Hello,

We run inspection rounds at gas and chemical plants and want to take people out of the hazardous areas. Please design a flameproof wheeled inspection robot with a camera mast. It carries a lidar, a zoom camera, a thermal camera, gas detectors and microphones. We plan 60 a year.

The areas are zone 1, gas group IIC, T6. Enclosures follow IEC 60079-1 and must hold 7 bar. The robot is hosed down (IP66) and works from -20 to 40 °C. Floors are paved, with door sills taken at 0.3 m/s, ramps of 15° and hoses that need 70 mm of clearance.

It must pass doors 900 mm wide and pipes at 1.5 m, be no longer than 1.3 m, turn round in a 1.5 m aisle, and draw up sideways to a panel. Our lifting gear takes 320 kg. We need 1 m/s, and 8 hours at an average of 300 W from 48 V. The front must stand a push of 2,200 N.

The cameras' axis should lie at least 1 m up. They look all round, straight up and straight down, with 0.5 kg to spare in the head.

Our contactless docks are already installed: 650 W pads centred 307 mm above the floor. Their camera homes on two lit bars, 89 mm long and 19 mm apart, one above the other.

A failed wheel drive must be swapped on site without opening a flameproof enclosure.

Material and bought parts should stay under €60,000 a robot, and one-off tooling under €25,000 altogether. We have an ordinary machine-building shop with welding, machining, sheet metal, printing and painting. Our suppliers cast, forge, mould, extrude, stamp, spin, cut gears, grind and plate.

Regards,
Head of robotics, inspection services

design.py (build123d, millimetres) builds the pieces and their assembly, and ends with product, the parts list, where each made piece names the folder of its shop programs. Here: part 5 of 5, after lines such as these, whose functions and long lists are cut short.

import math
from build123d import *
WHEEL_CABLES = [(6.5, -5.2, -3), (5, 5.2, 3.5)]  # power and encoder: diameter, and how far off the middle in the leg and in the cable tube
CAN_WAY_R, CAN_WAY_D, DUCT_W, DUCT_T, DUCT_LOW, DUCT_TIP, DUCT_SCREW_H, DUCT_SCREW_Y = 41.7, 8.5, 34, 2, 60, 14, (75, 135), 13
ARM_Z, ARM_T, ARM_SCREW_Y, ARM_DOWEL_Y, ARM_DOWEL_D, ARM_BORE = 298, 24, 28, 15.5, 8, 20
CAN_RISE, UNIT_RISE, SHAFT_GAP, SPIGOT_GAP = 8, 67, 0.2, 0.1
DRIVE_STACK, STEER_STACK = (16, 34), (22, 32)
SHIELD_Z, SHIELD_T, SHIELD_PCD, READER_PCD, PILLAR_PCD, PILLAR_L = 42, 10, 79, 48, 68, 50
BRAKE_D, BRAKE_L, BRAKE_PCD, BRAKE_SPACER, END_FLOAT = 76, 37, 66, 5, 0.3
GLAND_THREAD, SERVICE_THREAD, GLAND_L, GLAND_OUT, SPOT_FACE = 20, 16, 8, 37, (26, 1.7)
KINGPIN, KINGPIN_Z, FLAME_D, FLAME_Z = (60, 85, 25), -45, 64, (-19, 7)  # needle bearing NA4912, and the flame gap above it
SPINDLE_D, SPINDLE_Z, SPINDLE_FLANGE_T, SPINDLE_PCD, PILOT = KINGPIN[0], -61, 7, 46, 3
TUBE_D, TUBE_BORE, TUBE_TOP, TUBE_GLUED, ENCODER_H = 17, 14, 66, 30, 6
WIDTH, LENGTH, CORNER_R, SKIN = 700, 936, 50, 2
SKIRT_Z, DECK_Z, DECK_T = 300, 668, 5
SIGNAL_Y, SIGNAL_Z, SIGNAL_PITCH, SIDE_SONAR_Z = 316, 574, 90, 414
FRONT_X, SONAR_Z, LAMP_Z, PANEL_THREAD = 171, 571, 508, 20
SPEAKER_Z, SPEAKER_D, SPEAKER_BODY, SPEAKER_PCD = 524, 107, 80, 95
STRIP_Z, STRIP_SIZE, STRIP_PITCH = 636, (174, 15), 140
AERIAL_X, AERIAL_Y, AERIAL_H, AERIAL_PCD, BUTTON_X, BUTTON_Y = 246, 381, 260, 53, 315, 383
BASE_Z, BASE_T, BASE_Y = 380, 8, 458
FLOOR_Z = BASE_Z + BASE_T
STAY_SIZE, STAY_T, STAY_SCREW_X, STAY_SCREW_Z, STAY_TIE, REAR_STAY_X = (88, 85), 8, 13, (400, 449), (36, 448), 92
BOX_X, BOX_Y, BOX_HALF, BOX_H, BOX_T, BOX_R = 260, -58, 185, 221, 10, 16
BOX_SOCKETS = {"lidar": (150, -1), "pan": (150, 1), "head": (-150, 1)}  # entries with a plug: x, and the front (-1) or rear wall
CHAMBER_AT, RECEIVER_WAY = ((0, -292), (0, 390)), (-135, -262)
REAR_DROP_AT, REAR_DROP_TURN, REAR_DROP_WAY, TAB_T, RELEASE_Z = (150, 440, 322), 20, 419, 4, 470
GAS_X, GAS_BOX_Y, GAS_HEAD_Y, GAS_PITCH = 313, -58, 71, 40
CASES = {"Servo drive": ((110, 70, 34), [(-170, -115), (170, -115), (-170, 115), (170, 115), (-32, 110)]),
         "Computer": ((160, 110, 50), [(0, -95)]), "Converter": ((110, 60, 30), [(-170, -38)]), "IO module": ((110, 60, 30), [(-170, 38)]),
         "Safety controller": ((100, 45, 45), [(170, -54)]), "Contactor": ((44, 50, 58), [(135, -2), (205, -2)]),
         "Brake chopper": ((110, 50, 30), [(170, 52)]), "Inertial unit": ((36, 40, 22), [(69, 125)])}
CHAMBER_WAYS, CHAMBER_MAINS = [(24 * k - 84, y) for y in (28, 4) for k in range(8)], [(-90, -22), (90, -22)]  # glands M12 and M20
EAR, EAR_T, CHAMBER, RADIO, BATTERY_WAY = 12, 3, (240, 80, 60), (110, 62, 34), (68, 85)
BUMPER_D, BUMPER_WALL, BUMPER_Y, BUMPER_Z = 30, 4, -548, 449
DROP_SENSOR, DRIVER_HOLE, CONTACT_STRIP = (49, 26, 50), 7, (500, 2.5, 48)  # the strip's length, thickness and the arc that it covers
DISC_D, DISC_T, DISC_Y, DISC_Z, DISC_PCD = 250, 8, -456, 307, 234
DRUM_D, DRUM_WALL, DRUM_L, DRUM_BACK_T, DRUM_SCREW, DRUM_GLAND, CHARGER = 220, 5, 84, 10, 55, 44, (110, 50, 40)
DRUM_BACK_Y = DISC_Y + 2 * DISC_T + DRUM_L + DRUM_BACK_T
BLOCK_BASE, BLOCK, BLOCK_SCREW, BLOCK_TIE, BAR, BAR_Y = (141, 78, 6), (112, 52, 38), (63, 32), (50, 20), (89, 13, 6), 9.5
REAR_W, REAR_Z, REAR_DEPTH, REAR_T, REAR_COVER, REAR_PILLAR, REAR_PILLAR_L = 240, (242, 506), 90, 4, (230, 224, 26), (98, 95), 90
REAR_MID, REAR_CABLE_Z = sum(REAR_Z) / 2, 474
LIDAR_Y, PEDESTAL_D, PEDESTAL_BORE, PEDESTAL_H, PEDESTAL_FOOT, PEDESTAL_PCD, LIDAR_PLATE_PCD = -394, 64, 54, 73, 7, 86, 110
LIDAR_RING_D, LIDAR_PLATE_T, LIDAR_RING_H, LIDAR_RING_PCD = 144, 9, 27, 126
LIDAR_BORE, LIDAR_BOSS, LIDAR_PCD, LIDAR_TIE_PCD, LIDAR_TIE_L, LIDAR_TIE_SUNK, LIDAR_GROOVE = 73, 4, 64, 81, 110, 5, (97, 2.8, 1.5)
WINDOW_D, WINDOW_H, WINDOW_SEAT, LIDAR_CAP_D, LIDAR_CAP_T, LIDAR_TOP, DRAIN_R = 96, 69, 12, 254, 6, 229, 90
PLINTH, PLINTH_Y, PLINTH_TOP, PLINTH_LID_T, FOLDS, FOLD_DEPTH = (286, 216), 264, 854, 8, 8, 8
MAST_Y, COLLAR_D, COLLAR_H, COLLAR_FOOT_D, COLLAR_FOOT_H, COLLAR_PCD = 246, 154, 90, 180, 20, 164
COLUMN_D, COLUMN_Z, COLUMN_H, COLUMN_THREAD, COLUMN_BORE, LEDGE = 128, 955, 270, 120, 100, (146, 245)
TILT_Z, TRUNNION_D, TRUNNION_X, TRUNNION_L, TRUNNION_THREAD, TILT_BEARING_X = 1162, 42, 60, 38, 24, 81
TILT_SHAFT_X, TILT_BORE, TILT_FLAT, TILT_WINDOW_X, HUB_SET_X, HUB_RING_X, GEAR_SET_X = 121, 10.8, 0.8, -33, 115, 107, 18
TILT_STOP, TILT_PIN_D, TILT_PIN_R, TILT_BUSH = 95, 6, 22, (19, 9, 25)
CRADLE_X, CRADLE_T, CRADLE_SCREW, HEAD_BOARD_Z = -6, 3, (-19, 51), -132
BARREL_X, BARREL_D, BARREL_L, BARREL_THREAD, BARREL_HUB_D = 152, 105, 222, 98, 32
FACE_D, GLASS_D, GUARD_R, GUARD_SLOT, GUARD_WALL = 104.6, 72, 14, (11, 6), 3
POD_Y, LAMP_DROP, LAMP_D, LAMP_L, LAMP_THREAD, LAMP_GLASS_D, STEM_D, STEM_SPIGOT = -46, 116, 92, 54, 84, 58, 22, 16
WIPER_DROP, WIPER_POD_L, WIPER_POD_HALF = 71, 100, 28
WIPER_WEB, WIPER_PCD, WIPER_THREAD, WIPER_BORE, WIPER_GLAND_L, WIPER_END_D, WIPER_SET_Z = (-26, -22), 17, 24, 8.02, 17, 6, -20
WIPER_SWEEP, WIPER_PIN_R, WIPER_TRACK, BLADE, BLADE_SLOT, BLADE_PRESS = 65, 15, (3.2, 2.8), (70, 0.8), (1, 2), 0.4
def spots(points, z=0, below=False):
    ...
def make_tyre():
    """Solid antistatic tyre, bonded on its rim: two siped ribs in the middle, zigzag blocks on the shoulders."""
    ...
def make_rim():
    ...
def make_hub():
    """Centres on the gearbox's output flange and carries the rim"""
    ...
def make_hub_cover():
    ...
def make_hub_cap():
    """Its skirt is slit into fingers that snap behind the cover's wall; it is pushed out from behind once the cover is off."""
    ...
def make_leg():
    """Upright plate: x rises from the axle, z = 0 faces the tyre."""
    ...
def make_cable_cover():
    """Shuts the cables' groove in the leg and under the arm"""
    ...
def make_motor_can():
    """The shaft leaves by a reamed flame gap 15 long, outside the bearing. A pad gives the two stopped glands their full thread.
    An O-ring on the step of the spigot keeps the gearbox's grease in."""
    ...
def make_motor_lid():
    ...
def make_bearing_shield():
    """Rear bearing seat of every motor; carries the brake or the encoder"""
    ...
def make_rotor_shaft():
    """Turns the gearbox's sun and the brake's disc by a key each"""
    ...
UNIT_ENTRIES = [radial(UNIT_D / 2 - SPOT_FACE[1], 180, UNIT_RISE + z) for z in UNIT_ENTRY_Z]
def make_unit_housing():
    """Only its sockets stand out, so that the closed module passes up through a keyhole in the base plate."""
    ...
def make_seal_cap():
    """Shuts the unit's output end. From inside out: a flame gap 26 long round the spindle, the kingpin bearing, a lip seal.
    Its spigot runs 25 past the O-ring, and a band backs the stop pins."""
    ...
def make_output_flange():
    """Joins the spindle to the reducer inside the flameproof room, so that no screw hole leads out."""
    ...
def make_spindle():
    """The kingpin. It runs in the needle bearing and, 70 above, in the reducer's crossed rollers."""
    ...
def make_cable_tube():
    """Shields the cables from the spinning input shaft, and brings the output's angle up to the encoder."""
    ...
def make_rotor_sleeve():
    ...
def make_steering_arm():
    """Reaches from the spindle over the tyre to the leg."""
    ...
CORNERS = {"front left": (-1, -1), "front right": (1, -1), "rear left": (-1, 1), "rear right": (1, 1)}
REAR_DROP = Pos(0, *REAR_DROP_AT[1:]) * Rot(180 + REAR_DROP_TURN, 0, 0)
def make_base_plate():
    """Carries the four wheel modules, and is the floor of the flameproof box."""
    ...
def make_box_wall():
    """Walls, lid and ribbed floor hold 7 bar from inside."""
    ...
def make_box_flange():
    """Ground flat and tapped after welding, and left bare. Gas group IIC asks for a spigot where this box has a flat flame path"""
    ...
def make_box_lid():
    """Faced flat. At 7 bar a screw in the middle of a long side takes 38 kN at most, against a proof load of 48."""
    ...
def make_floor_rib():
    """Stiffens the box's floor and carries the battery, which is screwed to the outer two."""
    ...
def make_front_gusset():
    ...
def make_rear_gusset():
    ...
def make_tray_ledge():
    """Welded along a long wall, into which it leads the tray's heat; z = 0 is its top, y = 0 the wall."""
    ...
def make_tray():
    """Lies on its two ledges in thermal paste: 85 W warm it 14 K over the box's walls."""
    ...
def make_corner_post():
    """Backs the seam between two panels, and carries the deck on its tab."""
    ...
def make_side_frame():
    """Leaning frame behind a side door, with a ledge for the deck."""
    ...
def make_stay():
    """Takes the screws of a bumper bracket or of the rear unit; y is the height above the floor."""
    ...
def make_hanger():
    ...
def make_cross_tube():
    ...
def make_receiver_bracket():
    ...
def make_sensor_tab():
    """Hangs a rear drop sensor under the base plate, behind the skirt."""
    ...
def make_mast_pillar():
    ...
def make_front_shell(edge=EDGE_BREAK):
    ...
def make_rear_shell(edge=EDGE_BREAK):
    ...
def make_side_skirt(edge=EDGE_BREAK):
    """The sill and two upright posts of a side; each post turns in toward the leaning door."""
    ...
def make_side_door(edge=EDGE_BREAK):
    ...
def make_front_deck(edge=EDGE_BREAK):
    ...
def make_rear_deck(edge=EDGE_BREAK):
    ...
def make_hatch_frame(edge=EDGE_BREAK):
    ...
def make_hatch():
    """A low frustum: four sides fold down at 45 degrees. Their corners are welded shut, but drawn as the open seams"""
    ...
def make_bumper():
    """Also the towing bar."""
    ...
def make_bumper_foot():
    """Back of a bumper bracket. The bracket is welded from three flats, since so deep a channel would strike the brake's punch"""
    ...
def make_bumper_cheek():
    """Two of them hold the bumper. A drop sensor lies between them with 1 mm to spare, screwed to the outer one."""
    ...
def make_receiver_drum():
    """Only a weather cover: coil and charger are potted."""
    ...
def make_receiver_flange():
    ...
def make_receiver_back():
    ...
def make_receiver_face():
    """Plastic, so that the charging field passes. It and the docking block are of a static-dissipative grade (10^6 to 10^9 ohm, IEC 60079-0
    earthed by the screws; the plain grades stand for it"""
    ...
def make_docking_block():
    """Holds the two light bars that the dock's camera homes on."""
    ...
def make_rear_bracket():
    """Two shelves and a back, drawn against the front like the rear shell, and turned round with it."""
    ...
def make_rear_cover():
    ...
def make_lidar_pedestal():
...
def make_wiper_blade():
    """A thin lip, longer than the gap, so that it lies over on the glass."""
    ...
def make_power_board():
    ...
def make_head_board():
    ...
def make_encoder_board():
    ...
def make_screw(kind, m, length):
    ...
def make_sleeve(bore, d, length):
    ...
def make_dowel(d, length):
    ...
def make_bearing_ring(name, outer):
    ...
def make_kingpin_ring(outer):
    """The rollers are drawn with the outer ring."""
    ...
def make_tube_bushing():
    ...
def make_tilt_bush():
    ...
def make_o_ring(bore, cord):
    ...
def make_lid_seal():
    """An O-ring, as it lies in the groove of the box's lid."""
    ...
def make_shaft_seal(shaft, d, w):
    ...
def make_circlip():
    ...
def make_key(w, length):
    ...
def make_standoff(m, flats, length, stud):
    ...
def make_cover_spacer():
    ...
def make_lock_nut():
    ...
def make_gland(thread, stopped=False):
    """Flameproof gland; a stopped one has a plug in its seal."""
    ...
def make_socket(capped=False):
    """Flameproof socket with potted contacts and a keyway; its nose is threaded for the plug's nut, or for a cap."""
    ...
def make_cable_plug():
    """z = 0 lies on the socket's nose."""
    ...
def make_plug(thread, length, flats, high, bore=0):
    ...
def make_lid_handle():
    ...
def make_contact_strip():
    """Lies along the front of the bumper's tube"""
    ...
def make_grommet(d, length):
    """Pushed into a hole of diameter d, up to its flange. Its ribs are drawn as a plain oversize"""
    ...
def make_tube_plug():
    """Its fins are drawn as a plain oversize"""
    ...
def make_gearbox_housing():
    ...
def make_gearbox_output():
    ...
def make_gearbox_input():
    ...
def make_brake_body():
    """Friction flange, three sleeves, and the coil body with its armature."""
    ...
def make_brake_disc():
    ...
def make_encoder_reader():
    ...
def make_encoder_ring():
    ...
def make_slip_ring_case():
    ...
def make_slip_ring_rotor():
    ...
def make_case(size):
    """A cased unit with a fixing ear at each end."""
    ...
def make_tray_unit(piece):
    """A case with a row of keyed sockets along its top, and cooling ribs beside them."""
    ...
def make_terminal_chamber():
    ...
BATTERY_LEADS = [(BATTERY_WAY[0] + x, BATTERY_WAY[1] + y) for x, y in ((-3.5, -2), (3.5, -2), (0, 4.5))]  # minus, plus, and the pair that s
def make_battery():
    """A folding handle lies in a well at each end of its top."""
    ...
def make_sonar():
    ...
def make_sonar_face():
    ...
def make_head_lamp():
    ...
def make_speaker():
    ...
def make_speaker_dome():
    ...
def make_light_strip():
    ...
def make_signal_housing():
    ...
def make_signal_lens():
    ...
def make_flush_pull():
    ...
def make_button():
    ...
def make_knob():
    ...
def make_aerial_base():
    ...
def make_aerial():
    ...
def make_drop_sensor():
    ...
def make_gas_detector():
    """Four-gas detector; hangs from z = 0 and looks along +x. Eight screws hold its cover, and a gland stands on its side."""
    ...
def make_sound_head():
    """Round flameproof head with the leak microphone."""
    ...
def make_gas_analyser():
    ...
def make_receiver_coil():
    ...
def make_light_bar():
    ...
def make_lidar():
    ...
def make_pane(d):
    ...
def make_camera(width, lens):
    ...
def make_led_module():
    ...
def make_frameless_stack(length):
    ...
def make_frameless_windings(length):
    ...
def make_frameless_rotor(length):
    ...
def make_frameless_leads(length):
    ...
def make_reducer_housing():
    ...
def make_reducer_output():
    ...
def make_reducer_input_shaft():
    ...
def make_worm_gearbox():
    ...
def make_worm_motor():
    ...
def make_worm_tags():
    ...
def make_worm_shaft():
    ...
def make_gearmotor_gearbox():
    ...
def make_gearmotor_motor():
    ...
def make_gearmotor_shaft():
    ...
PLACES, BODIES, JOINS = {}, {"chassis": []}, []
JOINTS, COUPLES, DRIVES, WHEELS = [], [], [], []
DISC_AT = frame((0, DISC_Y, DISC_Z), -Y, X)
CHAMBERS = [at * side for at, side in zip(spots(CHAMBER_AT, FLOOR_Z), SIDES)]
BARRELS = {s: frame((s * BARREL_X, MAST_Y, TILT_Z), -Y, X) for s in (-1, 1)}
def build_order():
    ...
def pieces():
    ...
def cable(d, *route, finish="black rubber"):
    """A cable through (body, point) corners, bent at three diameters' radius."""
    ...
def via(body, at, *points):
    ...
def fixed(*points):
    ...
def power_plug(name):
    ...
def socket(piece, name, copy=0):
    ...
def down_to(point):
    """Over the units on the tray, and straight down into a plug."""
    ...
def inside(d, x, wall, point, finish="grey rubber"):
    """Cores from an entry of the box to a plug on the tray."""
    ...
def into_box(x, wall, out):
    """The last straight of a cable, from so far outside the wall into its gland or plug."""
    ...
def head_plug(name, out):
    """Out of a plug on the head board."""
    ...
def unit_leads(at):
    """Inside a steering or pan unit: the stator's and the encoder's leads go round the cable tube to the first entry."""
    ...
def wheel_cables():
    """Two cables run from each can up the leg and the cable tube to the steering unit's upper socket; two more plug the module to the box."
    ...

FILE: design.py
def mast_cables():
    """The pan unit's two cables leave through the deck and end in plugs; the head's hang on the slip ring."""
    runs, mast, head_board = unit_leads(PAN_UNIT), Pos(0, MAST_Y), TILT_Z + HEAD_BOARD_Z
    for entry, name, y, begin in zip(UNIT_ENTRIES, ("pan", "head"), (320, 308), (-GLAND_L, -42)):
        (x, wall), start = BOX_SOCKETS[name], (PAN_UNIT * entry * Pos(0, 0, begin)).position
        runs.append(cable(8, *fixed(start, (115, MAST_Y, start.Z), (115, y, start.Z), (x / 6, y, start.Z), (x / 6, y, 615), (x / 2.5, PLINTH_Y, 615), (x, PLINTH_Y, 615)),
                          *into_box(x, wall, 88), finish="orange rubber" if name == "pan" else "black rubber"))
    runs.append(inside(5, *BOX_SOCKETS["pan"], socket("Servo drive", "first motor", 4), "orange rubber"))
    runs += [inside(3, *BOX_SOCKETS["head"], end) for end in (socket("Converter", "head"), socket("Safety controller", "head motors"), socket("Computer", "head"))]
    for d, _, y in WHEEL_CABLES:
        plug = head_plug("slip ring", 0)[0][1]
        runs.append(cable(d, *via("pan", mast, (0, y, PLINTH_TOP - UNIT_RISE - TUBE_TOP + 8), (0, y, COLUMN_Z - 10), (plug.X + 8, y, COLUMN_Z + 20), (plug.X, y, plug.Z))))
    runs.append(cable(3, *head_plug("tilt motor", 12), *via("pan", mast, (24, 40, head_board - 8), (-22.5, 40, head_board - 16), (-22.5, 10.4, head_board - 16))))
    runs.append(cable(3, *head_plug("encoder", 12), *via("pan", mast, (22, 40, head_board + 45), (-9, 40, TILT_Z - 30), (-9, 27, TILT_Z - 8))))
    for s in (-1, 1):  # each camera cable hangs in a bight, which the tilt takes up
        x = TILT_WINDOW_X + 2 * s
        runs.append(cable(4, *head_plug("left barrel" if s < 0 else "right barrel", 15), *via("pan", mast, (26, 40, head_board + 25), (12, 48, head_board - 24),
                                                                                                          (-28, 42, head_board - 24), (x, 30, TILT_Z - 22)),
                          *via("tilt", mast, (x, 24, TILT_Z), (x, 0, TILT_Z), (s * 145, 0, TILT_Z), (s * 145, -14, TILT_Z))))
    runs.append(cable(3, *via("tilt", BARRELS[1], (0, -28, -POD_Y), (0, 18 - LAMP_DROP, -POD_Y))))
    runs.append(cable(3, *via("tilt", BARRELS[-1], (0, -28, WIPER_OUTLET), (0, -WIPER_DROP, WIPER_OUTLET))))
    return runs


def front_cables():
    """The lidar's, with a service loop under the deck, and the receiver's, with one pair for the charger and one for the light bars."""
    (x, wall), drum_z = BOX_SOCKETS["lidar"], DISC_Z + DRUM_GLAND
    sheath_end = (0, DRUM_BACK_Y - GLAND_L, drum_z)
    loop = [(0, LIDAR_Y, DECK_Z + PEDESTAL_H + LIDAR_PLATE_T + LIDAR_BOSS), (0, LIDAR_Y, 635), (-x, LIDAR_Y, 635), (-x, -345, 635), (x, -345, 635)]
    runs = [cable(8, *fixed(*loop), *into_box(x, wall, 102)), *[inside(3, x, wall, socket(piece, "lidar")) for piece in ("Converter", "Computer")],
            cable(5, *fixed((0, DRUM_BACK_Y - 42, DISC_Z + 10), (0, DRUM_BACK_Y - 42, drum_z), sheath_end), finish="red rubber"),
            cable(7, *fixed(sheath_end, (0, RECEIVER_WAY[1], drum_z), (*RECEIVER_WAY, drum_z), (*RECEIVER_WAY, 420),
                            (-x, -305, 465)), *into_box(-x, wall, 62), finish="red rubber"), inside(5, -x, wall, power_plug("charger"), "red rubber"),
            cable(4, *via("chassis", DISC_AT, (40, -40, -DISC_T - 14), (40, -40, -40), (40, -15, -50), (40, -15, -60)))]
    bars = [cable(3, *via("chassis", DISC_AT, (0, y, BLOCK[2] - BAR[2] + 1), (0, y, -45), (0, DRUM_GLAND, -45)), *fixed(sheath_end)) for y in (-BAR_Y, BAR_Y)]
    return runs + bars + [inside(3, -x, wall, socket("IO module", "front"))]


def chamber_cables():
    """Every fitting of the shell ends in a terminal chamber. From each, one cable takes the signals into the box, and one the safety circuits."""
    runs, nose, lid = [], LENGTH / 2, FLOOR_Z + CHAMBER[2]

    def branch(end, s, row, rank, *points, d=4):
        """Along a row of glands at a height of its own, which a point of two numbers has too; the outermost gland is rank 0."""
        x, y = CHAMBER_WAYS[8 * row + rank]
        y, high = CHAMBER_AT[end > 0][1] - end * y, 480 + 5 * rank
        runs.append(cable(d, *fixed(*[(*p, high)[:3] for p in points], (s * (160 if end > 0 and not row else 125), y, high), (-s * x, y, high), (-s * x, y, lid))))

    for end, chamber in zip((-1, 1), CHAMBERS):
        for gland in (at.position for at in (chamber * place for place in spots(CHAMBER_MAINS, CHAMBER[2]))):
            runs.append(cable(10, *fixed(gland), *into_box(round(gland.X), end, abs(gland.Y - BOX_Y) - BOX_HALF)))
        runs += [inside(5, -90, end, socket("IO module", "front" if end < 0 else "rear")), inside(3, -90, end, socket("Computer", "audio")),
                 inside(3, 90, end, socket("Safety controller", "inputs"), "yellow rubber")]
        for s in (-1, 1):
            y, past = end * SIGNAL_Y, [(s * 292, end * 264), *[(s * 160, 264)] * (end > 0)]
            gas = s * (GAS_BOX_Y if s * end < 0 else GAS_HEAD_Y)
            branch(end, s, 0, 0, (s * GAS_X, gas, BASE_Z), (s * GAS_X, gas), *past)
            branch(end, s, 0, 1, (s * 322, y, SIDE_SONAR_Z + 10), (s * 322, y), *past)
            branch(end, s, 0, 2, (s * WIDTH / 2, y, SIGNAL_Z), (s * 312, y, SIGNAL_Z), (s * 312, y), *past)
            branch(end, s, 1, 2, (s * FRONT_X, end * (nose - 34), SONAR_Z), (s * FRONT_X, end * (nose - 60), SONAR_Z), (s * FRONT_X, end * (nose - 60)), *[(s * 125, -350)] * (end < 0))
    drop = sum(STAY_SCREW_Z) / 2
    for s in (-1, 1):
        x = s * FRONT_X
        branch(-1, s, 1, 0, (x, -nose - 25, drop - 1.5), (x, 35 - nose, drop - 1.5), (x, 35 - nose), (s * 125, -350))
        branch(-1, s, 1, 1, (x, 30 - nose, LAMP_Z), (x, 45 - nose, LAMP_Z), (s * 150, 70 - nose), (s * 125, -350))
        x = s * REAR_DROP_AT[0]
        branch(1, s, 1, 0, (Pos(x, 0) * REAR_DROP * Pos(0, 0, -DROP_SENSOR[2])).position, (x, REAR_DROP_WAY, BASE_Z), (x, REAR_DROP_WAY))
        branch(1, s, 1, 3, (s * BUTTON_X, BUTTON_Y, DECK_Z - 40), (s * BUTTON_X, BUTTON_Y, 595), (s * 150, 386, 595), (s * 150, 386))
        runs.append(cable(4, *fixed((s * AERIAL_X, AERIAL_Y, DECK_Z - 14), (s * AERIAL_X, AERIAL_Y, 615), (s * 5, 445, 600), (s * 5, 445, REAR_CABLE_Z + 3),
                                    (s * 5, 510, REAR_CABLE_Z + 3), (s * 5, 510, REAR_Z[1]))))
    branch(-1, -1, 1, 3, (0, -nose, STRIP_Z), (0, 30 - nose, STRIP_Z), (-60, 50 - nose), (-125, -350))
    branch(-1, 1, 1, 3, (0, 40 - nose, SPEAKER_Z), (0, 65 - nose, SPEAKER_Z), (60, 80 - nose), (125, -350))
    x = -FRONT_X
    branch(-1, -1, 0, 3, (x + STAY_SCREW_X, BUMPER_Y - BUMPER_D / 2, BUMPER_Z), (x + STAY_SCREW_X, BUMPER_Y + BUMPER_D / 2 + 6, BUMPER_Z), (x, -nose - 33, 460), (x, -nose - 9.5, 442),
           (x, -nose - 9.5, drop + 2.2), (x, 28 - nose, drop + 2.2), (x, 28 - nose, 470), (-125, -370), d=3)
    branch(1, -1, 1, 1, (x, nose - GLAND_L, RELEASE_Z), (x, nose - 30, RELEASE_Z), (-150, 410))
    branch(1, 1, 0, 3, (0, 514, REAR_Z[1]), (0, 514, REAR_CABLE_Z + 3), (0, 450, REAR_CABLE_Z + 3), (60, 438), (160, 438))
    branch(1, 1, 1, 1, (0, 515, REAR_MID + 65), (0, 515, REAR_CABLE_Z - 5), (0, 448, REAR_CABLE_Z - 5), (60, 432), (125, 432))
    return runs + [inside(3, -90, 1, socket("Computer", "radio")), inside(3, 90, 1, power_plug("release"), "black rubber"),
                   inside(3, 90, 1, (*BATTERY_LEADS[2], -8), "blue rubber")]


def tray_cables():
    drives, (minus, plus, _) = range(len(CASES["Servo drive"][1])), [(*lead, -8) for lead in BATTERY_LEADS]
    chain = (0, 2, 4, 3, 1)
    can = [socket("Inertial unit", "CAN"), socket("Computer", "inertial unit"), socket("Computer", "CAN"), socket("IO module", "CAN in"), socket("IO module", "CAN out"),
           *[socket("Servo drive", name, k) for k in chain for name in ("CAN in", "CAN out")], socket("Safety controller", "CAN")]
    looms = [(6, "black", [(minus, power_plug("minus"))]),
             (6, "red", [(plus, power_plug("plus")), (power_plug("contactors"), socket("Contactor", "in")), (socket("Contactor", "out"), socket("Contactor", "in", 1)),
                         (socket("Contactor", "out", 1), power_plug("bus")), (power_plug("chopper"), socket("Brake chopper", "bus")),
                         *[(power_plug(f"drive {k + 1}"), socket("Servo drive", "supply", k)) for k in drives]]),
             (4, "red", [(socket("Contactor", "out"), power_plug("precharge")), (power_plug("converter"), socket("Converter", "input")),
                         *[(socket("Converter", name), socket(piece, "supply")) for name, piece in
                           (("computer", "Computer"), ("IO module", "IO module"), ("safety controller", "Safety controller"))]]),
             (3, "yellow", [(socket("Safety controller", "brakes"), power_plug("brake contacts")),
                            *[(socket("Safety controller", "contactors"), socket("Contactor", "coil", k)) for k in (0, 1)],
                            *[(socket("Safety controller", "torque off"), socket("Servo drive", "torque off", k)) for k in drives]]),
             (3, "grey", zip(can[::2], can[1::2]))]
    return [cable(d, *down_to(a)[::-1], *down_to(b), finish=f"{colour} rubber") for d, colour, ends in looms for a, b in ends]


def cables():
    return wheel_cables() + mast_cables() + front_cables() + chamber_cables() + tray_cables()


def copies(piece, shape):
    return [at * shape for at in PLACES[piece]]


if __name__ == "__main__":
    order = build_order()
    assembly = Compound(children=[
        *copies("Base plate", make_base_plate()),  # Base plate
        *copies("Box wall", make_box_wall()),  # Box wall
        *copies("Floor rib", make_floor_rib()),  # Floor rib
        *copies("Tray ledge", make_tray_ledge()),  # Tray ledge
        *copies("Box flange", make_box_flange()),  # Box flange
        *copies("Front gusset", make_front_gusset()),  # Front gusset
        *copies("Rear gusset", make_rear_gusset()),  # Rear gusset
        *copies("Side frame", make_side_frame()),  # Side frame
        *copies("Corner post", make_corner_post()),  # Corner post
        *copies("Stay", make_stay()),  # Stay
        *copies("Cross tube", make_cross_tube()),  # Cross tube
        *copies("Hanger", make_hanger()),  # Hanger
        *copies("Receiver bracket", make_receiver_bracket()),  # Receiver bracket
        *copies("Sensor tab", make_sensor_tab()),  # Sensor tab
        *copies("Unit housing", make_unit_housing()),  # Unit housing
        *copies("Rotor sleeve", make_rotor_sleeve()),  # Rotor sleeve
        *copies("Output flange", make_output_flange()),  # Output flange
        *copies("Cable tube", make_cable_tube()),  # Cable tube
        *copies("Spindle", make_spindle()),  # Spindle
        *copies("Seal cap", make_seal_cap()),  # Seal cap
        *copies("Bearing shield", make_bearing_shield()),  # Bearing shield
        *copies("Motor lid", make_motor_lid()),  # Motor lid
        *copies("Steering arm", make_steering_arm()),  # Steering arm
        *copies("Leg", make_leg()),  # Leg
        *copies("Cable cover", make_cable_cover()),  # Cable cover
        *copies("Motor can", make_motor_can()),  # Motor can
        *copies("Rotor shaft", make_rotor_shaft()),  # Rotor shaft
        *copies("Encoder board", make_encoder_board()),  # Encoder board
        *copies("Hub", make_hub()),  # Hub
        *copies("Rim", make_rim()),  # Rim
        *copies("Tyre", make_tyre()),  # Tyre
        *copies("Hub cover", make_hub_cover()),  # Hub cover
        *copies("Hub cap", make_hub_cap()),  # Hub cap
        *copies("Tray", make_tray()),  # Tray
        *copies("Power board", make_power_board()),  # Power board
        *copies("Box lid", make_box_lid()),  # Box lid
        *copies("Mast pillar", make_mast_pillar()),  # Mast pillar
        *copies("Receiver drum", make_receiver_drum()),  # Receiver drum
        *copies("Receiver flange", make_receiver_flange()),  # Receiver flange
        *copies("Receiver back", make_receiver_back()),  # Receiver back
        *copies("Receiver face", make_receiver_face()),  # Receiver face
        *copies("Docking block", make_docking_block()),  # Docking block
        *copies("Side door", make_side_door()),  # Side door
        *copies("Side skirt", make_side_skirt()),  # Side skirt
        *copies("Front shell", make_front_shell()),  # Front shell
        *copies("Rear shell", make_rear_shell()),  # Rear shell
        *copies("Bumper", make_bumper()),  # Bumper
        *copies("Bumper cheek", make_bumper_cheek()),  # Bumper cheek
        *copies("Bumper foot", make_bumper_foot()),  # Bumper foot
        *copies("Rear bracket", make_rear_bracket()),  # Rear bracket
        *copies("Rear cover", make_rear_cover()),  # Rear cover
        *copies("Rear deck", make_rear_deck()),  # Rear deck
        *copies("Front deck", make_front_deck()),  # Front deck
        *copies("Hatch frame", make_hatch_frame()),  # Hatch frame
        *copies("Hatch", make_hatch()),  # Hatch
        *copies("Lidar pedestal", make_lidar_pedestal()),  # Lidar pedestal
        *copies("Lidar plate", make_lidar_plate()),  # Lidar plate
        *copies("Lidar ring", make_lidar_ring()),  # Lidar ring
        *copies("Lidar neck", make_lidar_neck()),  # Lidar neck
        *copies("Lidar cap", make_lidar_cap()),  # Lidar cap
        *copies("Plinth front", make_plinth_front()),  # Plinth front
        *copies("Plinth side", make_plinth_side()),  # Plinth side
        *copies("Plinth top", make_plinth_top()),  # Plinth top
        *copies("Collar", make_collar()),  # Collar
        *copies("Column foot", make_column_foot()),  # Column foot
        *copies("Column", make_column()),  # Column
        *copies("Breather boss", make_breather_boss()),  # Breather boss
        *copies("Tilt cradle", make_tilt_cradle()),  # Tilt cradle
        *copies("Tilt pinion", make_tilt_pinion()),  # Tilt pinion
        *copies("Head board", make_head_board()),  # Head board
        *copies("Trunnion", make_trunnion()),  # Trunnion
        *copies("Tilt gear", make_tilt_gear()),  # Tilt gear
        *copies("Tilt shaft", make_tilt_shaft()),  # Tilt shaft
        *copies("Column lid", make_column_lid()),  # Column lid
        *copies("Camera barrel", make_camera_barrel()),  # Camera barrel
        *copies("Barrel hub", make_barrel_hub()),  # Barrel hub
        *copies("Wiper pod", make_wiper_pod()),  # Wiper pod
        *copies("Wiper shaft", make_wiper_shaft()),  # Wiper shaft
        *copies("Wiper gland", make_wiper_gland()),  # Wiper gland
        *copies("Camera rail", make_camera_rail()),  # Camera rail
        *copies("Hood post", make_hood_post()),  # Hood post
        *copies("Sun hood", make_sun_hood()),  # Sun hood
        *copies("Barrel lid", make_barrel_lid()),  # Barrel lid
        *copies("Camera bezel", make_camera_bezel()),  # Camera bezel
        *copies("Thermal barrel", make_thermal_barrel()),  # Thermal barrel
        *copies("Lamp stem", make_lamp_stem()),  # Lamp stem
        *copies("Lamp housing", make_lamp_housing()),  # Lamp housing
        *copies("Lamp bezel", make_lamp_bezel()),  # Lamp bezel
        *copies("Thermal guard", make_thermal_guard()),  # Thermal guard
        *copies("Wiper arm", make_wiper_arm()),  # Wiper arm
        *copies("Wiper blade", make_wiper_blade()),  # Wiper blade
        *copies("Grommet 18x8", make_grommet(18, 8)),  # Grommet 18x8
        *copies("Steering stator", make_frameless_stack(STEER_STACK[1] - STEER_STACK[0])),  # Steering stator
        *copies("Steering windings", make_frameless_windings(STEER_STACK[1] - STEER_STACK[0])),  # Steering windings
        *copies("Steering leads", make_frameless_leads(STEER_STACK[1] - STEER_STACK[0])),  # Steering leads
        *copies("Wave reducer housing", make_reducer_housing()),  # Wave reducer housing
        *copies("Wave reducer output", make_reducer_output()),  # Wave reducer output
        *copies("Wave reducer input", make_reducer_input_shaft()),  # Wave reducer input
        *copies("Steering rotor", make_frameless_rotor(STEER_STACK[1] - STEER_STACK[0])),  # Steering rotor
        *copies("Tube bushing", make_tube_bushing()),  # Tube bushing
        *copies("O ring 93x2", make_o_ring(93, 2)),  # O ring 93x2
        *copies("Bearing NA4912 inner ring", make_kingpin_ring(outer=False)),  # Bearing NA4912 inner ring
        *copies("Bearing NA4912 outer ring", make_kingpin_ring(outer=True)),  # Bearing NA4912 outer ring
        *copies("Shaft seal 60", make_shaft_seal(SPINDLE_D, KINGPIN[1], 8)),  # Shaft seal 60
        *copies("Stop pin", make_dowel(8, 32)),  # Stop pin
        *copies("Bearing 6803 inner ring", make_bearing_ring("6803", outer=False)),  # Bearing 6803 inner ring
        *copies("Bearing 6803 outer ring", make_bearing_ring("6803", outer=True)),  # Bearing 6803 outer ring
        *copies("Encoder reader", make_encoder_reader()),  # Encoder reader
        *copies("Encoder ring", make_encoder_ring()),  # Encoder ring
        *copies("O ring 87x2", make_o_ring(87, 2)),  # O ring 87x2
        *copies("Leg dowel", make_dowel(ARM_DOWEL_D, 24)),  # Leg dowel
        *copies("Drive stator", make_frameless_stack(DRIVE_STACK[1] - DRIVE_STACK[0])),  # Drive stator
        *copies("Drive windings", make_frameless_windings(DRIVE_STACK[1] - DRIVE_STACK[0])),  # Drive windings
        *copies("Drive leads", make_frameless_leads(DRIVE_STACK[1] - DRIVE_STACK[0])),  # Drive leads
        *copies("Drive rotor", make_frameless_rotor(DRIVE_STACK[1] - DRIVE_STACK[0])),  # Drive rotor
        *copies("Bearing 6002 inner ring", make_bearing_ring("6002", outer=False)),  # Bearing 6002 inner ring
        *copies("Bearing 6002 outer ring", make_bearing_ring("6002", outer=True)),  # Bearing 6002 outer ring
        *copies("Bearing 6000 inner ring", make_bearing_ring("6000", outer=False)),  # Bearing 6000 inner ring
        *copies("Bearing 6000 outer ring", make_bearing_ring("6000", outer=True)),  # Bearing 6000 outer ring
        *copies("Key 5x16", make_key(5, 16)),  # Key 5x16
        *copies("Key 3x12", make_key(3, 12)),  # Key 3x12
        *copies("Encoder magnet", make_sleeve(0, 6, 2.5)),  # Encoder magnet
        *copies("Brake spacer", make_sleeve(4.3, 8, BRAKE_SPACER)),  # Brake spacer
        *copies("Brake body", make_brake_body()),  # Brake body

        *copies("Brake disc", make_brake_disc()),  # Brake disc
        *copies("Service gland", make_gland(SERVICE_THREAD, stopped=True)),  # Service gland
        *copies("Can bushing", make_sleeve(6.7, CAN_WAY_D - 0.05, 25)),  # Can bushing
        *copies("O ring 64x2", make_o_ring(64, 2)),  # O ring 64x2
        *copies("Gearbox housing", make_gearbox_housing()),  # Gearbox housing
        *copies("Gearbox output", make_gearbox_output()),  # Gearbox output
        *copies("Gearbox input", make_gearbox_input()),  # Gearbox input
        *copies("Cable gland", make_gland(GLAND_THREAD)),  # Cable gland
        *copies("Socket", make_socket()),  # Socket
        *copies("Cable plug", make_cable_plug()),  # Cable plug
        *copies("Release socket", make_socket(capped=True)),  # Release socket
        *copies("Battery", make_battery()),  # Battery
        *copies("Lid handle", make_lid_handle()),  # Lid handle
        *copies("Grommet 22x5", make_grommet(22, 5)),  # Grommet 22x5
        *copies("Standoff M3x8", make_standoff(3, 5.5, 8, 6)),  # Standoff M3x8
        *copies("Servo drive", make_tray_unit("Servo drive")),  # Servo drive
        *copies("Computer", make_tray_unit("Computer")),  # Computer
        *copies("Converter", make_tray_unit("Converter")),  # Converter
        *copies("IO module", make_tray_unit("IO module")),  # IO module
        *copies("Safety controller", make_tray_unit("Safety controller")),  # Safety controller
        *copies("Brake chopper", make_tray_unit("Brake chopper")),  # Brake chopper
        *copies("Contactor", make_tray_unit("Contactor")),  # Contactor
        *copies("Inertial unit", make_tray_unit("Inertial unit")),  # Inertial unit
        *copies("Lid seal", make_lid_seal()),  # Lid seal
        *copies("Terminal chamber", make_terminal_chamber()),  # Terminal chamber
        *copies("Gas detector", make_gas_detector()),  # Gas detector
        *copies("Sound head", make_sound_head()),  # Sound head
        *copies("Charger", make_case(CHARGER)),  # Charger
        *copies("Light bar", make_light_bar()),  # Light bar
        *copies("Receiver coil", make_receiver_coil()),  # Receiver coil
        *copies("Flush pull", make_flush_pull()),  # Flush pull
        *copies("Signal light", make_signal_housing()),  # Signal light
        *copies("Signal lens blue", make_signal_lens()),  # Signal lens blue
        *copies("Signal lens red", make_signal_lens()),  # Signal lens red
        *copies("Side sonar", make_sonar()),  # Side sonar
        *copies("Side sonar face", make_sonar_face()),  # Side sonar face
        *copies("Lock nut", make_lock_nut()),  # Lock nut
        *copies("Front sonar", make_sonar()),  # Front sonar
        *copies("Front sonar face", make_sonar_face()),  # Front sonar face
        *copies("Head lamp", make_head_lamp()),  # Head lamp
        *copies("Speaker", make_speaker()),  # Speaker
        *copies("Speaker dome", make_speaker_dome()),  # Speaker dome
        *copies("Light strip", make_light_strip()),  # Light strip
        *copies("Tube plug", make_tube_plug()),  # Tube plug
        *copies("Contact strip", make_contact_strip()),  # Contact strip
        *copies("Grommet 7x29", make_grommet(7, 29)),  # Grommet 7x29
        *copies("Grommet 12x13", make_grommet(12, 13)),  # Grommet 12x13
        *copies("Drop sensor", make_drop_sensor()),  # Drop sensor
        *copies("Grommet 22x4", make_grommet(22, 4)),  # Grommet 22x4
        *copies("Cover spacer", make_cover_spacer()),  # Cover spacer
        *copies("Gas analyser", make_gas_analyser()),  # Gas analyser
        *copies("Radio", make_case(RADIO)),  # Radio
        *copies("Power button", make_button()),  # Power button
        *copies("Power knob", make_knob()),  # Power knob
        *copies("Aerial base", make_aerial_base()),  # Aerial base
        *copies("Aerial", make_aerial()),  # Aerial
        *copies("Stop button", make_button()),  # Stop button
        *copies("Stop knob", make_knob()),  # Stop knob
        *copies("Lidar", make_lidar()),  # Lidar
        *copies("Lidar window", make_sleeve(WINDOW_D - 10, WINDOW_D, WINDOW_H + 2 * WINDOW_SEAT)),  # Lidar window
        *copies("Drain nipple", make_plug(6, 5, 10, 9, bore=3)),  # Drain nipple
        *copies("Standoff M3x50", make_standoff(3, 5.5, PILLAR_L, 6)),  # Standoff M3x50
        *copies("Slip ring case", make_slip_ring_case()),  # Slip ring case
        *copies("Slip ring rotor", make_slip_ring_rotor()),  # Slip ring rotor
        *copies("O ring 115x2", make_o_ring(115, 2)),  # O ring 115x2
        *copies("Breather", make_plug(8, 9, 14, 9)),  # Breather
        *copies("Tilt bush", make_tilt_bush()),  # Tilt bush
        *copies("Cradle pin", make_dowel(TILT_PIN_D, 10)),  # Cradle pin
        *copies("Gear pin", make_dowel(TILT_PIN_D, 12)),  # Gear pin
        *copies("Tilt gearbox", make_worm_gearbox()),  # Tilt gearbox
        *copies("Tilt motor shaft", make_worm_shaft()),  # Tilt motor shaft
        *copies("Tilt motor", make_worm_motor()),  # Tilt motor
        *copies("Tilt motor tags", make_worm_tags()),  # Tilt motor tags
        *copies("Bearing 6903 inner ring", make_bearing_ring("6903", outer=False)),  # Bearing 6903 inner ring
        *copies("Bearing 6903 outer ring", make_bearing_ring("6903", outer=True)),  # Bearing 6903 outer ring
        *copies("Circlip", make_circlip()),  # Circlip
        *copies("Shaft seal 17", make_shaft_seal(TUBE_D, 30, 7)),  # Shaft seal 17
        *copies("O ring 14x1.5", make_o_ring(14, 1.5)),  # O ring 14x1.5
        *copies("O ring 117x2", make_o_ring(117, 2)),  # O ring 117x2
        *copies("Pod bushing", make_sleeve(3.2, 8.45, 11)),  # Pod bushing
        *copies("Wiper gearbox", make_gearmotor_gearbox()),  # Wiper gearbox
        *copies("Wiper motor shaft", make_gearmotor_shaft()),  # Wiper motor shaft
        *copies("Wiper motor", make_gearmotor_motor()),  # Wiper motor
        *copies("Shaft seal 8", make_sleeve(WIPER_BORE - SPIGOT_GAP, 12, 3)),  # Shaft seal 8
        *copies("Stopping plug", make_plug(24, 8, 27, 4)),  # Stopping plug
        *copies("Zoom camera", make_camera(50, 52)),  # Zoom camera
        *copies("O ring 95x2", make_o_ring(95, 2)),  # O ring 95x2
        *copies("Camera glass", make_pane(GLASS_D)),  # Camera glass
        *copies("LED module", make_led_module()),  # LED module
        *copies("Lamp glass", make_pane(LAMP_GLASS_D)),  # Lamp glass
        *copies("O ring 81x2", make_o_ring(81, 2)),  # O ring 81x2
        *copies("Thermal camera", make_camera(44, 36)),  # Thermal camera
        *copies("Germanium window", make_sleeve(0, 44, 3)),  # Germanium window
        *copies("Wiper pin", make_dowel(2.5, 12)),  # Wiper pin
        *copies("Button screw M3x6", make_screw("Button screw", 3, 6)),  # Button screw M3x6
        *copies("Button screw M4x6", make_screw("Button screw", 4, 6)),  # Button screw M4x6
        *copies("Button screw M4x8", make_screw("Button screw", 4, 8)),  # Button screw M4x8
        *copies("Button screw M6x12", make_screw("Button screw", 6, 12)),  # Button screw M6x12
        *copies("Countersunk screw M4x10", make_screw("Countersunk screw", 4, 10)),  # Countersunk screw M4x10
        *copies("Countersunk screw M4x12", make_screw("Countersunk screw", 4, 12)),  # Countersunk screw M4x12
        *copies("Countersunk screw M4x16", make_screw("Countersunk screw", 4, 16)),  # Countersunk screw M4x16
        *copies("Countersunk screw M4x20", make_screw("Countersunk screw", 4, 20)),  # Countersunk screw M4x20
        *copies("Countersunk screw M5x14", make_screw("Countersunk screw", 5, 14)),  # Countersunk screw M5x14
        *copies("Screw M2.5x6", make_screw("Screw", 2.5, 6)),  # Screw M2.5x6
        *copies("Screw M3x10", make_screw("Screw", 3, 10)),  # Screw M3x10
        *copies("Screw M3x12", make_screw("Screw", 3, 12)),  # Screw M3x12
        *copies("Screw M3x16", make_screw("Screw", 3, 16)),  # Screw M3x16
        *copies("Screw M3x30", make_screw("Screw", 3, 30)),  # Screw M3x30
        *copies("Screw M3x6", make_screw("Screw", 3, 6)),  # Screw M3x6
        *copies("Screw M3x8", make_screw("Screw", 3, 8)),  # Screw M3x8
        *copies("Screw M4x10", make_screw("Screw", 4, 10)),  # Screw M4x10
        *copies("Screw M4x12", make_screw("Screw", 4, 12)),  # Screw M4x12
        *copies("Screw M4x20", make_screw("Screw", 4, 20)),  # Screw M4x20
        *copies("Screw M4x40", make_screw("Screw", 4, 40)),  # Screw M4x40
        *copies("Tie screw", make_screw("Screw", 3, LIDAR_TIE_L)),  # Tie screw
        *copies("Screw M4x55", make_screw("Screw", 4, 55)),  # Screw M4x55
        *copies("Screw M5x12", make_screw("Screw", 5, 12)),  # Screw M5x12
        *copies("Screw M5x16", make_screw("Screw", 5, 16)),  # Screw M5x16
        *copies("Screw M5x20", make_screw("Screw", 5, 20)),  # Screw M5x20
        *copies("Screw M5x25", make_screw("Screw", 5, 25)),  # Screw M5x25
        *copies("Screw M6x16", make_screw("Screw", 6, 16)),  # Screw M6x16
        *copies("Screw M6x18", make_screw("Screw", 6, 18)),  # Screw M6x18
        *copies("Screw M6x20", make_screw("Screw", 6, 20)),  # Screw M6x20
        *copies("Screw M6x25", make_screw("Screw", 6, 25)),  # Screw M6x25
        *copies("Screw M6x30", make_screw("Screw", 6, 30)),  # Screw M6x30
        *copies("Screw M8x25", make_screw("Screw", 8, 25)),  # Screw M8x25
        *copies("Screw M10x35", make_screw("Screw", 10, 35)),  # Screw M10x35
        *copies("Set screw M3x4", make_screw("Set screw", 3, 4)),  # Set screw M3x4
        *copies("Set screw M3x5", make_screw("Set screw", 3, 5)),  # Set screw M3x5
        *copies("Set screw M3x6", make_screw("Set screw", 3, 6)),  # Set screw M3x6
        *copies("Set screw M4x8", make_screw("Set screw", 4, 8)),  # Set screw M4x8
        *copies("Set screw M5x8", make_screw("Set screw", 5, 8)),  # Set screw M5x8
    ])

    steer = lambda angle: {"steer " + corner: angle for corner in CORNERS}
    product = {
        "name": "Flameproof wheeled inspection robot with camera mast",
        "yearly": 60,
        "pieces": pieces(),
        "bodies": BODIES,
        "joins": JOINS,
        "joints": JOINTS,
        "couples": COUPLES,
        "drives": DRIVES,
        "tools": [{"on": "Camera barrel-1", "at": [-BARREL_X, MAST_Y - BARREL_L / 2, TILT_Z], "payload_kg": 0.5}],
        "rolls": {"along": [0, -1, 0], "wheels": WHEELS},
        # Supply rails
        #   48 V, 80 A fuse: battery, to the power board. The left selector (blue pair) turns the battery's own switch on and off.
        #     The charger in the receiver feeds it with 12 A through a 15 A fuse.
        #   48 V drives, 63 A at most: through two contactors in series, and a 25 A fuse and an XT60 each, to the five servo drives. The first contactor
        #     charges the bus through 22 ohm; the second closes half a second later. A corner's drive is set to draw 15 A, the pan's 3 A: peak torque is
        #     for starting, when 23 A in a wheel's motor take 6 A from the bus. The chopper burns what the motors send back above 58 V.
        #   48 V brakes, 1.2 A, 2 A fuse: from the battery through the safety controller's relays; no drive can hold them lifted. A 48 V hand pack on the
        #     capped socket at the back lifts them on a dead robot, which is then pushed, or towed by its bumper.
        #   24 V, 12 A: converter (10 A fuse), for computer, lidar, inertial unit, I/O module, safety controller, the head (2 A) and both chambers.
        #   24 V head motors, 1.5 A: from the safety controller's relays, by a way of its own in the slip ring, to both bridges on the head board.
        #   12 V, 2 A and 5 V: head board, for cameras, lamp and tilt encoder.
        # Stop circuit (yellow)
        #   Both contacts of the stop button on the right, and the bumper's contact strip, go to the safety controller. A stop takes safe torque off on all five
        #     drives, opens both contactors, drops the brakes and cuts tilt and wiper; computer and radio stay on. Nothing starts again until the left selector
        #     is turned to reset, and not then if a mirror contact shows a welded contactor. The sonars and drop sensors slow the robot to 0.2 m/s near things.
        # Loads
        #   Each corner has one two-axis drive (2 x 25 A peak), which finds the rotors' phase by test pulses. Down the cable tube and the leg go a screened
        #     6.5 mm cable (three phases of 1 mm2 for 8.2 A, 23 A peak, and the brake's pair, 0.3 A) and a 5 mm one (the encoder board's four pairs). They end
        #     on the steering unit's upper socket; the steering motor (7.2 A, 12 A peak) and its ring encoder on the lower. Two 9 mm hybrid cables plug in there.
        #   CAN (grey) links the computer with the I/O module, the drives, the safety controller and the inertial unit; the lidar, both cameras and the radio hang
        #     on its Ethernet ports, the speaker and both microphones on its audio socket. The I/O module reads the sonars, the drop sensors, the gas detectors and
        #     the sampling unit, and switches the lamps, the light strip and the signal lights' colours. One more of its outputs gives the two light bars their
        #     24 V, 0.1 A, by a second pair in the receiver's cable.
        #   The fifth drive runs the pan motor and its encoder. The slip ring takes both 24 V rails and RS-485 to the head board, whose two bridges run the
        #     tilt motor (0.6 A, limit 1 A) and the wiper (0.22 A, limit 0.32 A). Eight more of its ways are the cameras' Ethernet pairs, which pass
        #     the board and go through the tilt shaft.
        #   Front chamber: sonars, lamps, light strip, speaker, drop sensors, contact strip, signal lights, a gas detector and a microphone.
        #   Rear chamber: selector, stop button, release socket, sonars, drop sensors, signal lights, sampling unit, radio, a gas detector and a microphone.
        #     The aerials end on the radio.
        "cables": cables(),
        "order": order,
        "show": [{"move": {"roll": 500}, "seconds": 1.5},
                 {"move": {"pan": 60, "tilt": -35}, "seconds": 1.5},
                 {"move": {"wiper": WIPER_SWEEP}, "seconds": 0.5},
                 {"move": {"wiper": 0, **steer(90)}, "seconds": 1},
                 {"move": {"pan": -120, "tilt": 40, **steer(-45)}, "seconds": 2},
                 {"move": {"pan": 0, "tilt": 0, **steer(0)}, "seconds": 1.5}],
        "spec": {"grams": 245000, "size": [720, 1132, 1232], "volts": 48, "watts": 300, "run_hours": 8, "ip": 66,
                 "loads": [{"in": "Box lid-1", "bar": 7}, {"on": "Bumper-1", "newtons": 2200, "way": [0, 1, 0], "at": [0, BUMPER_Y, BUMPER_Z]}]},
    }
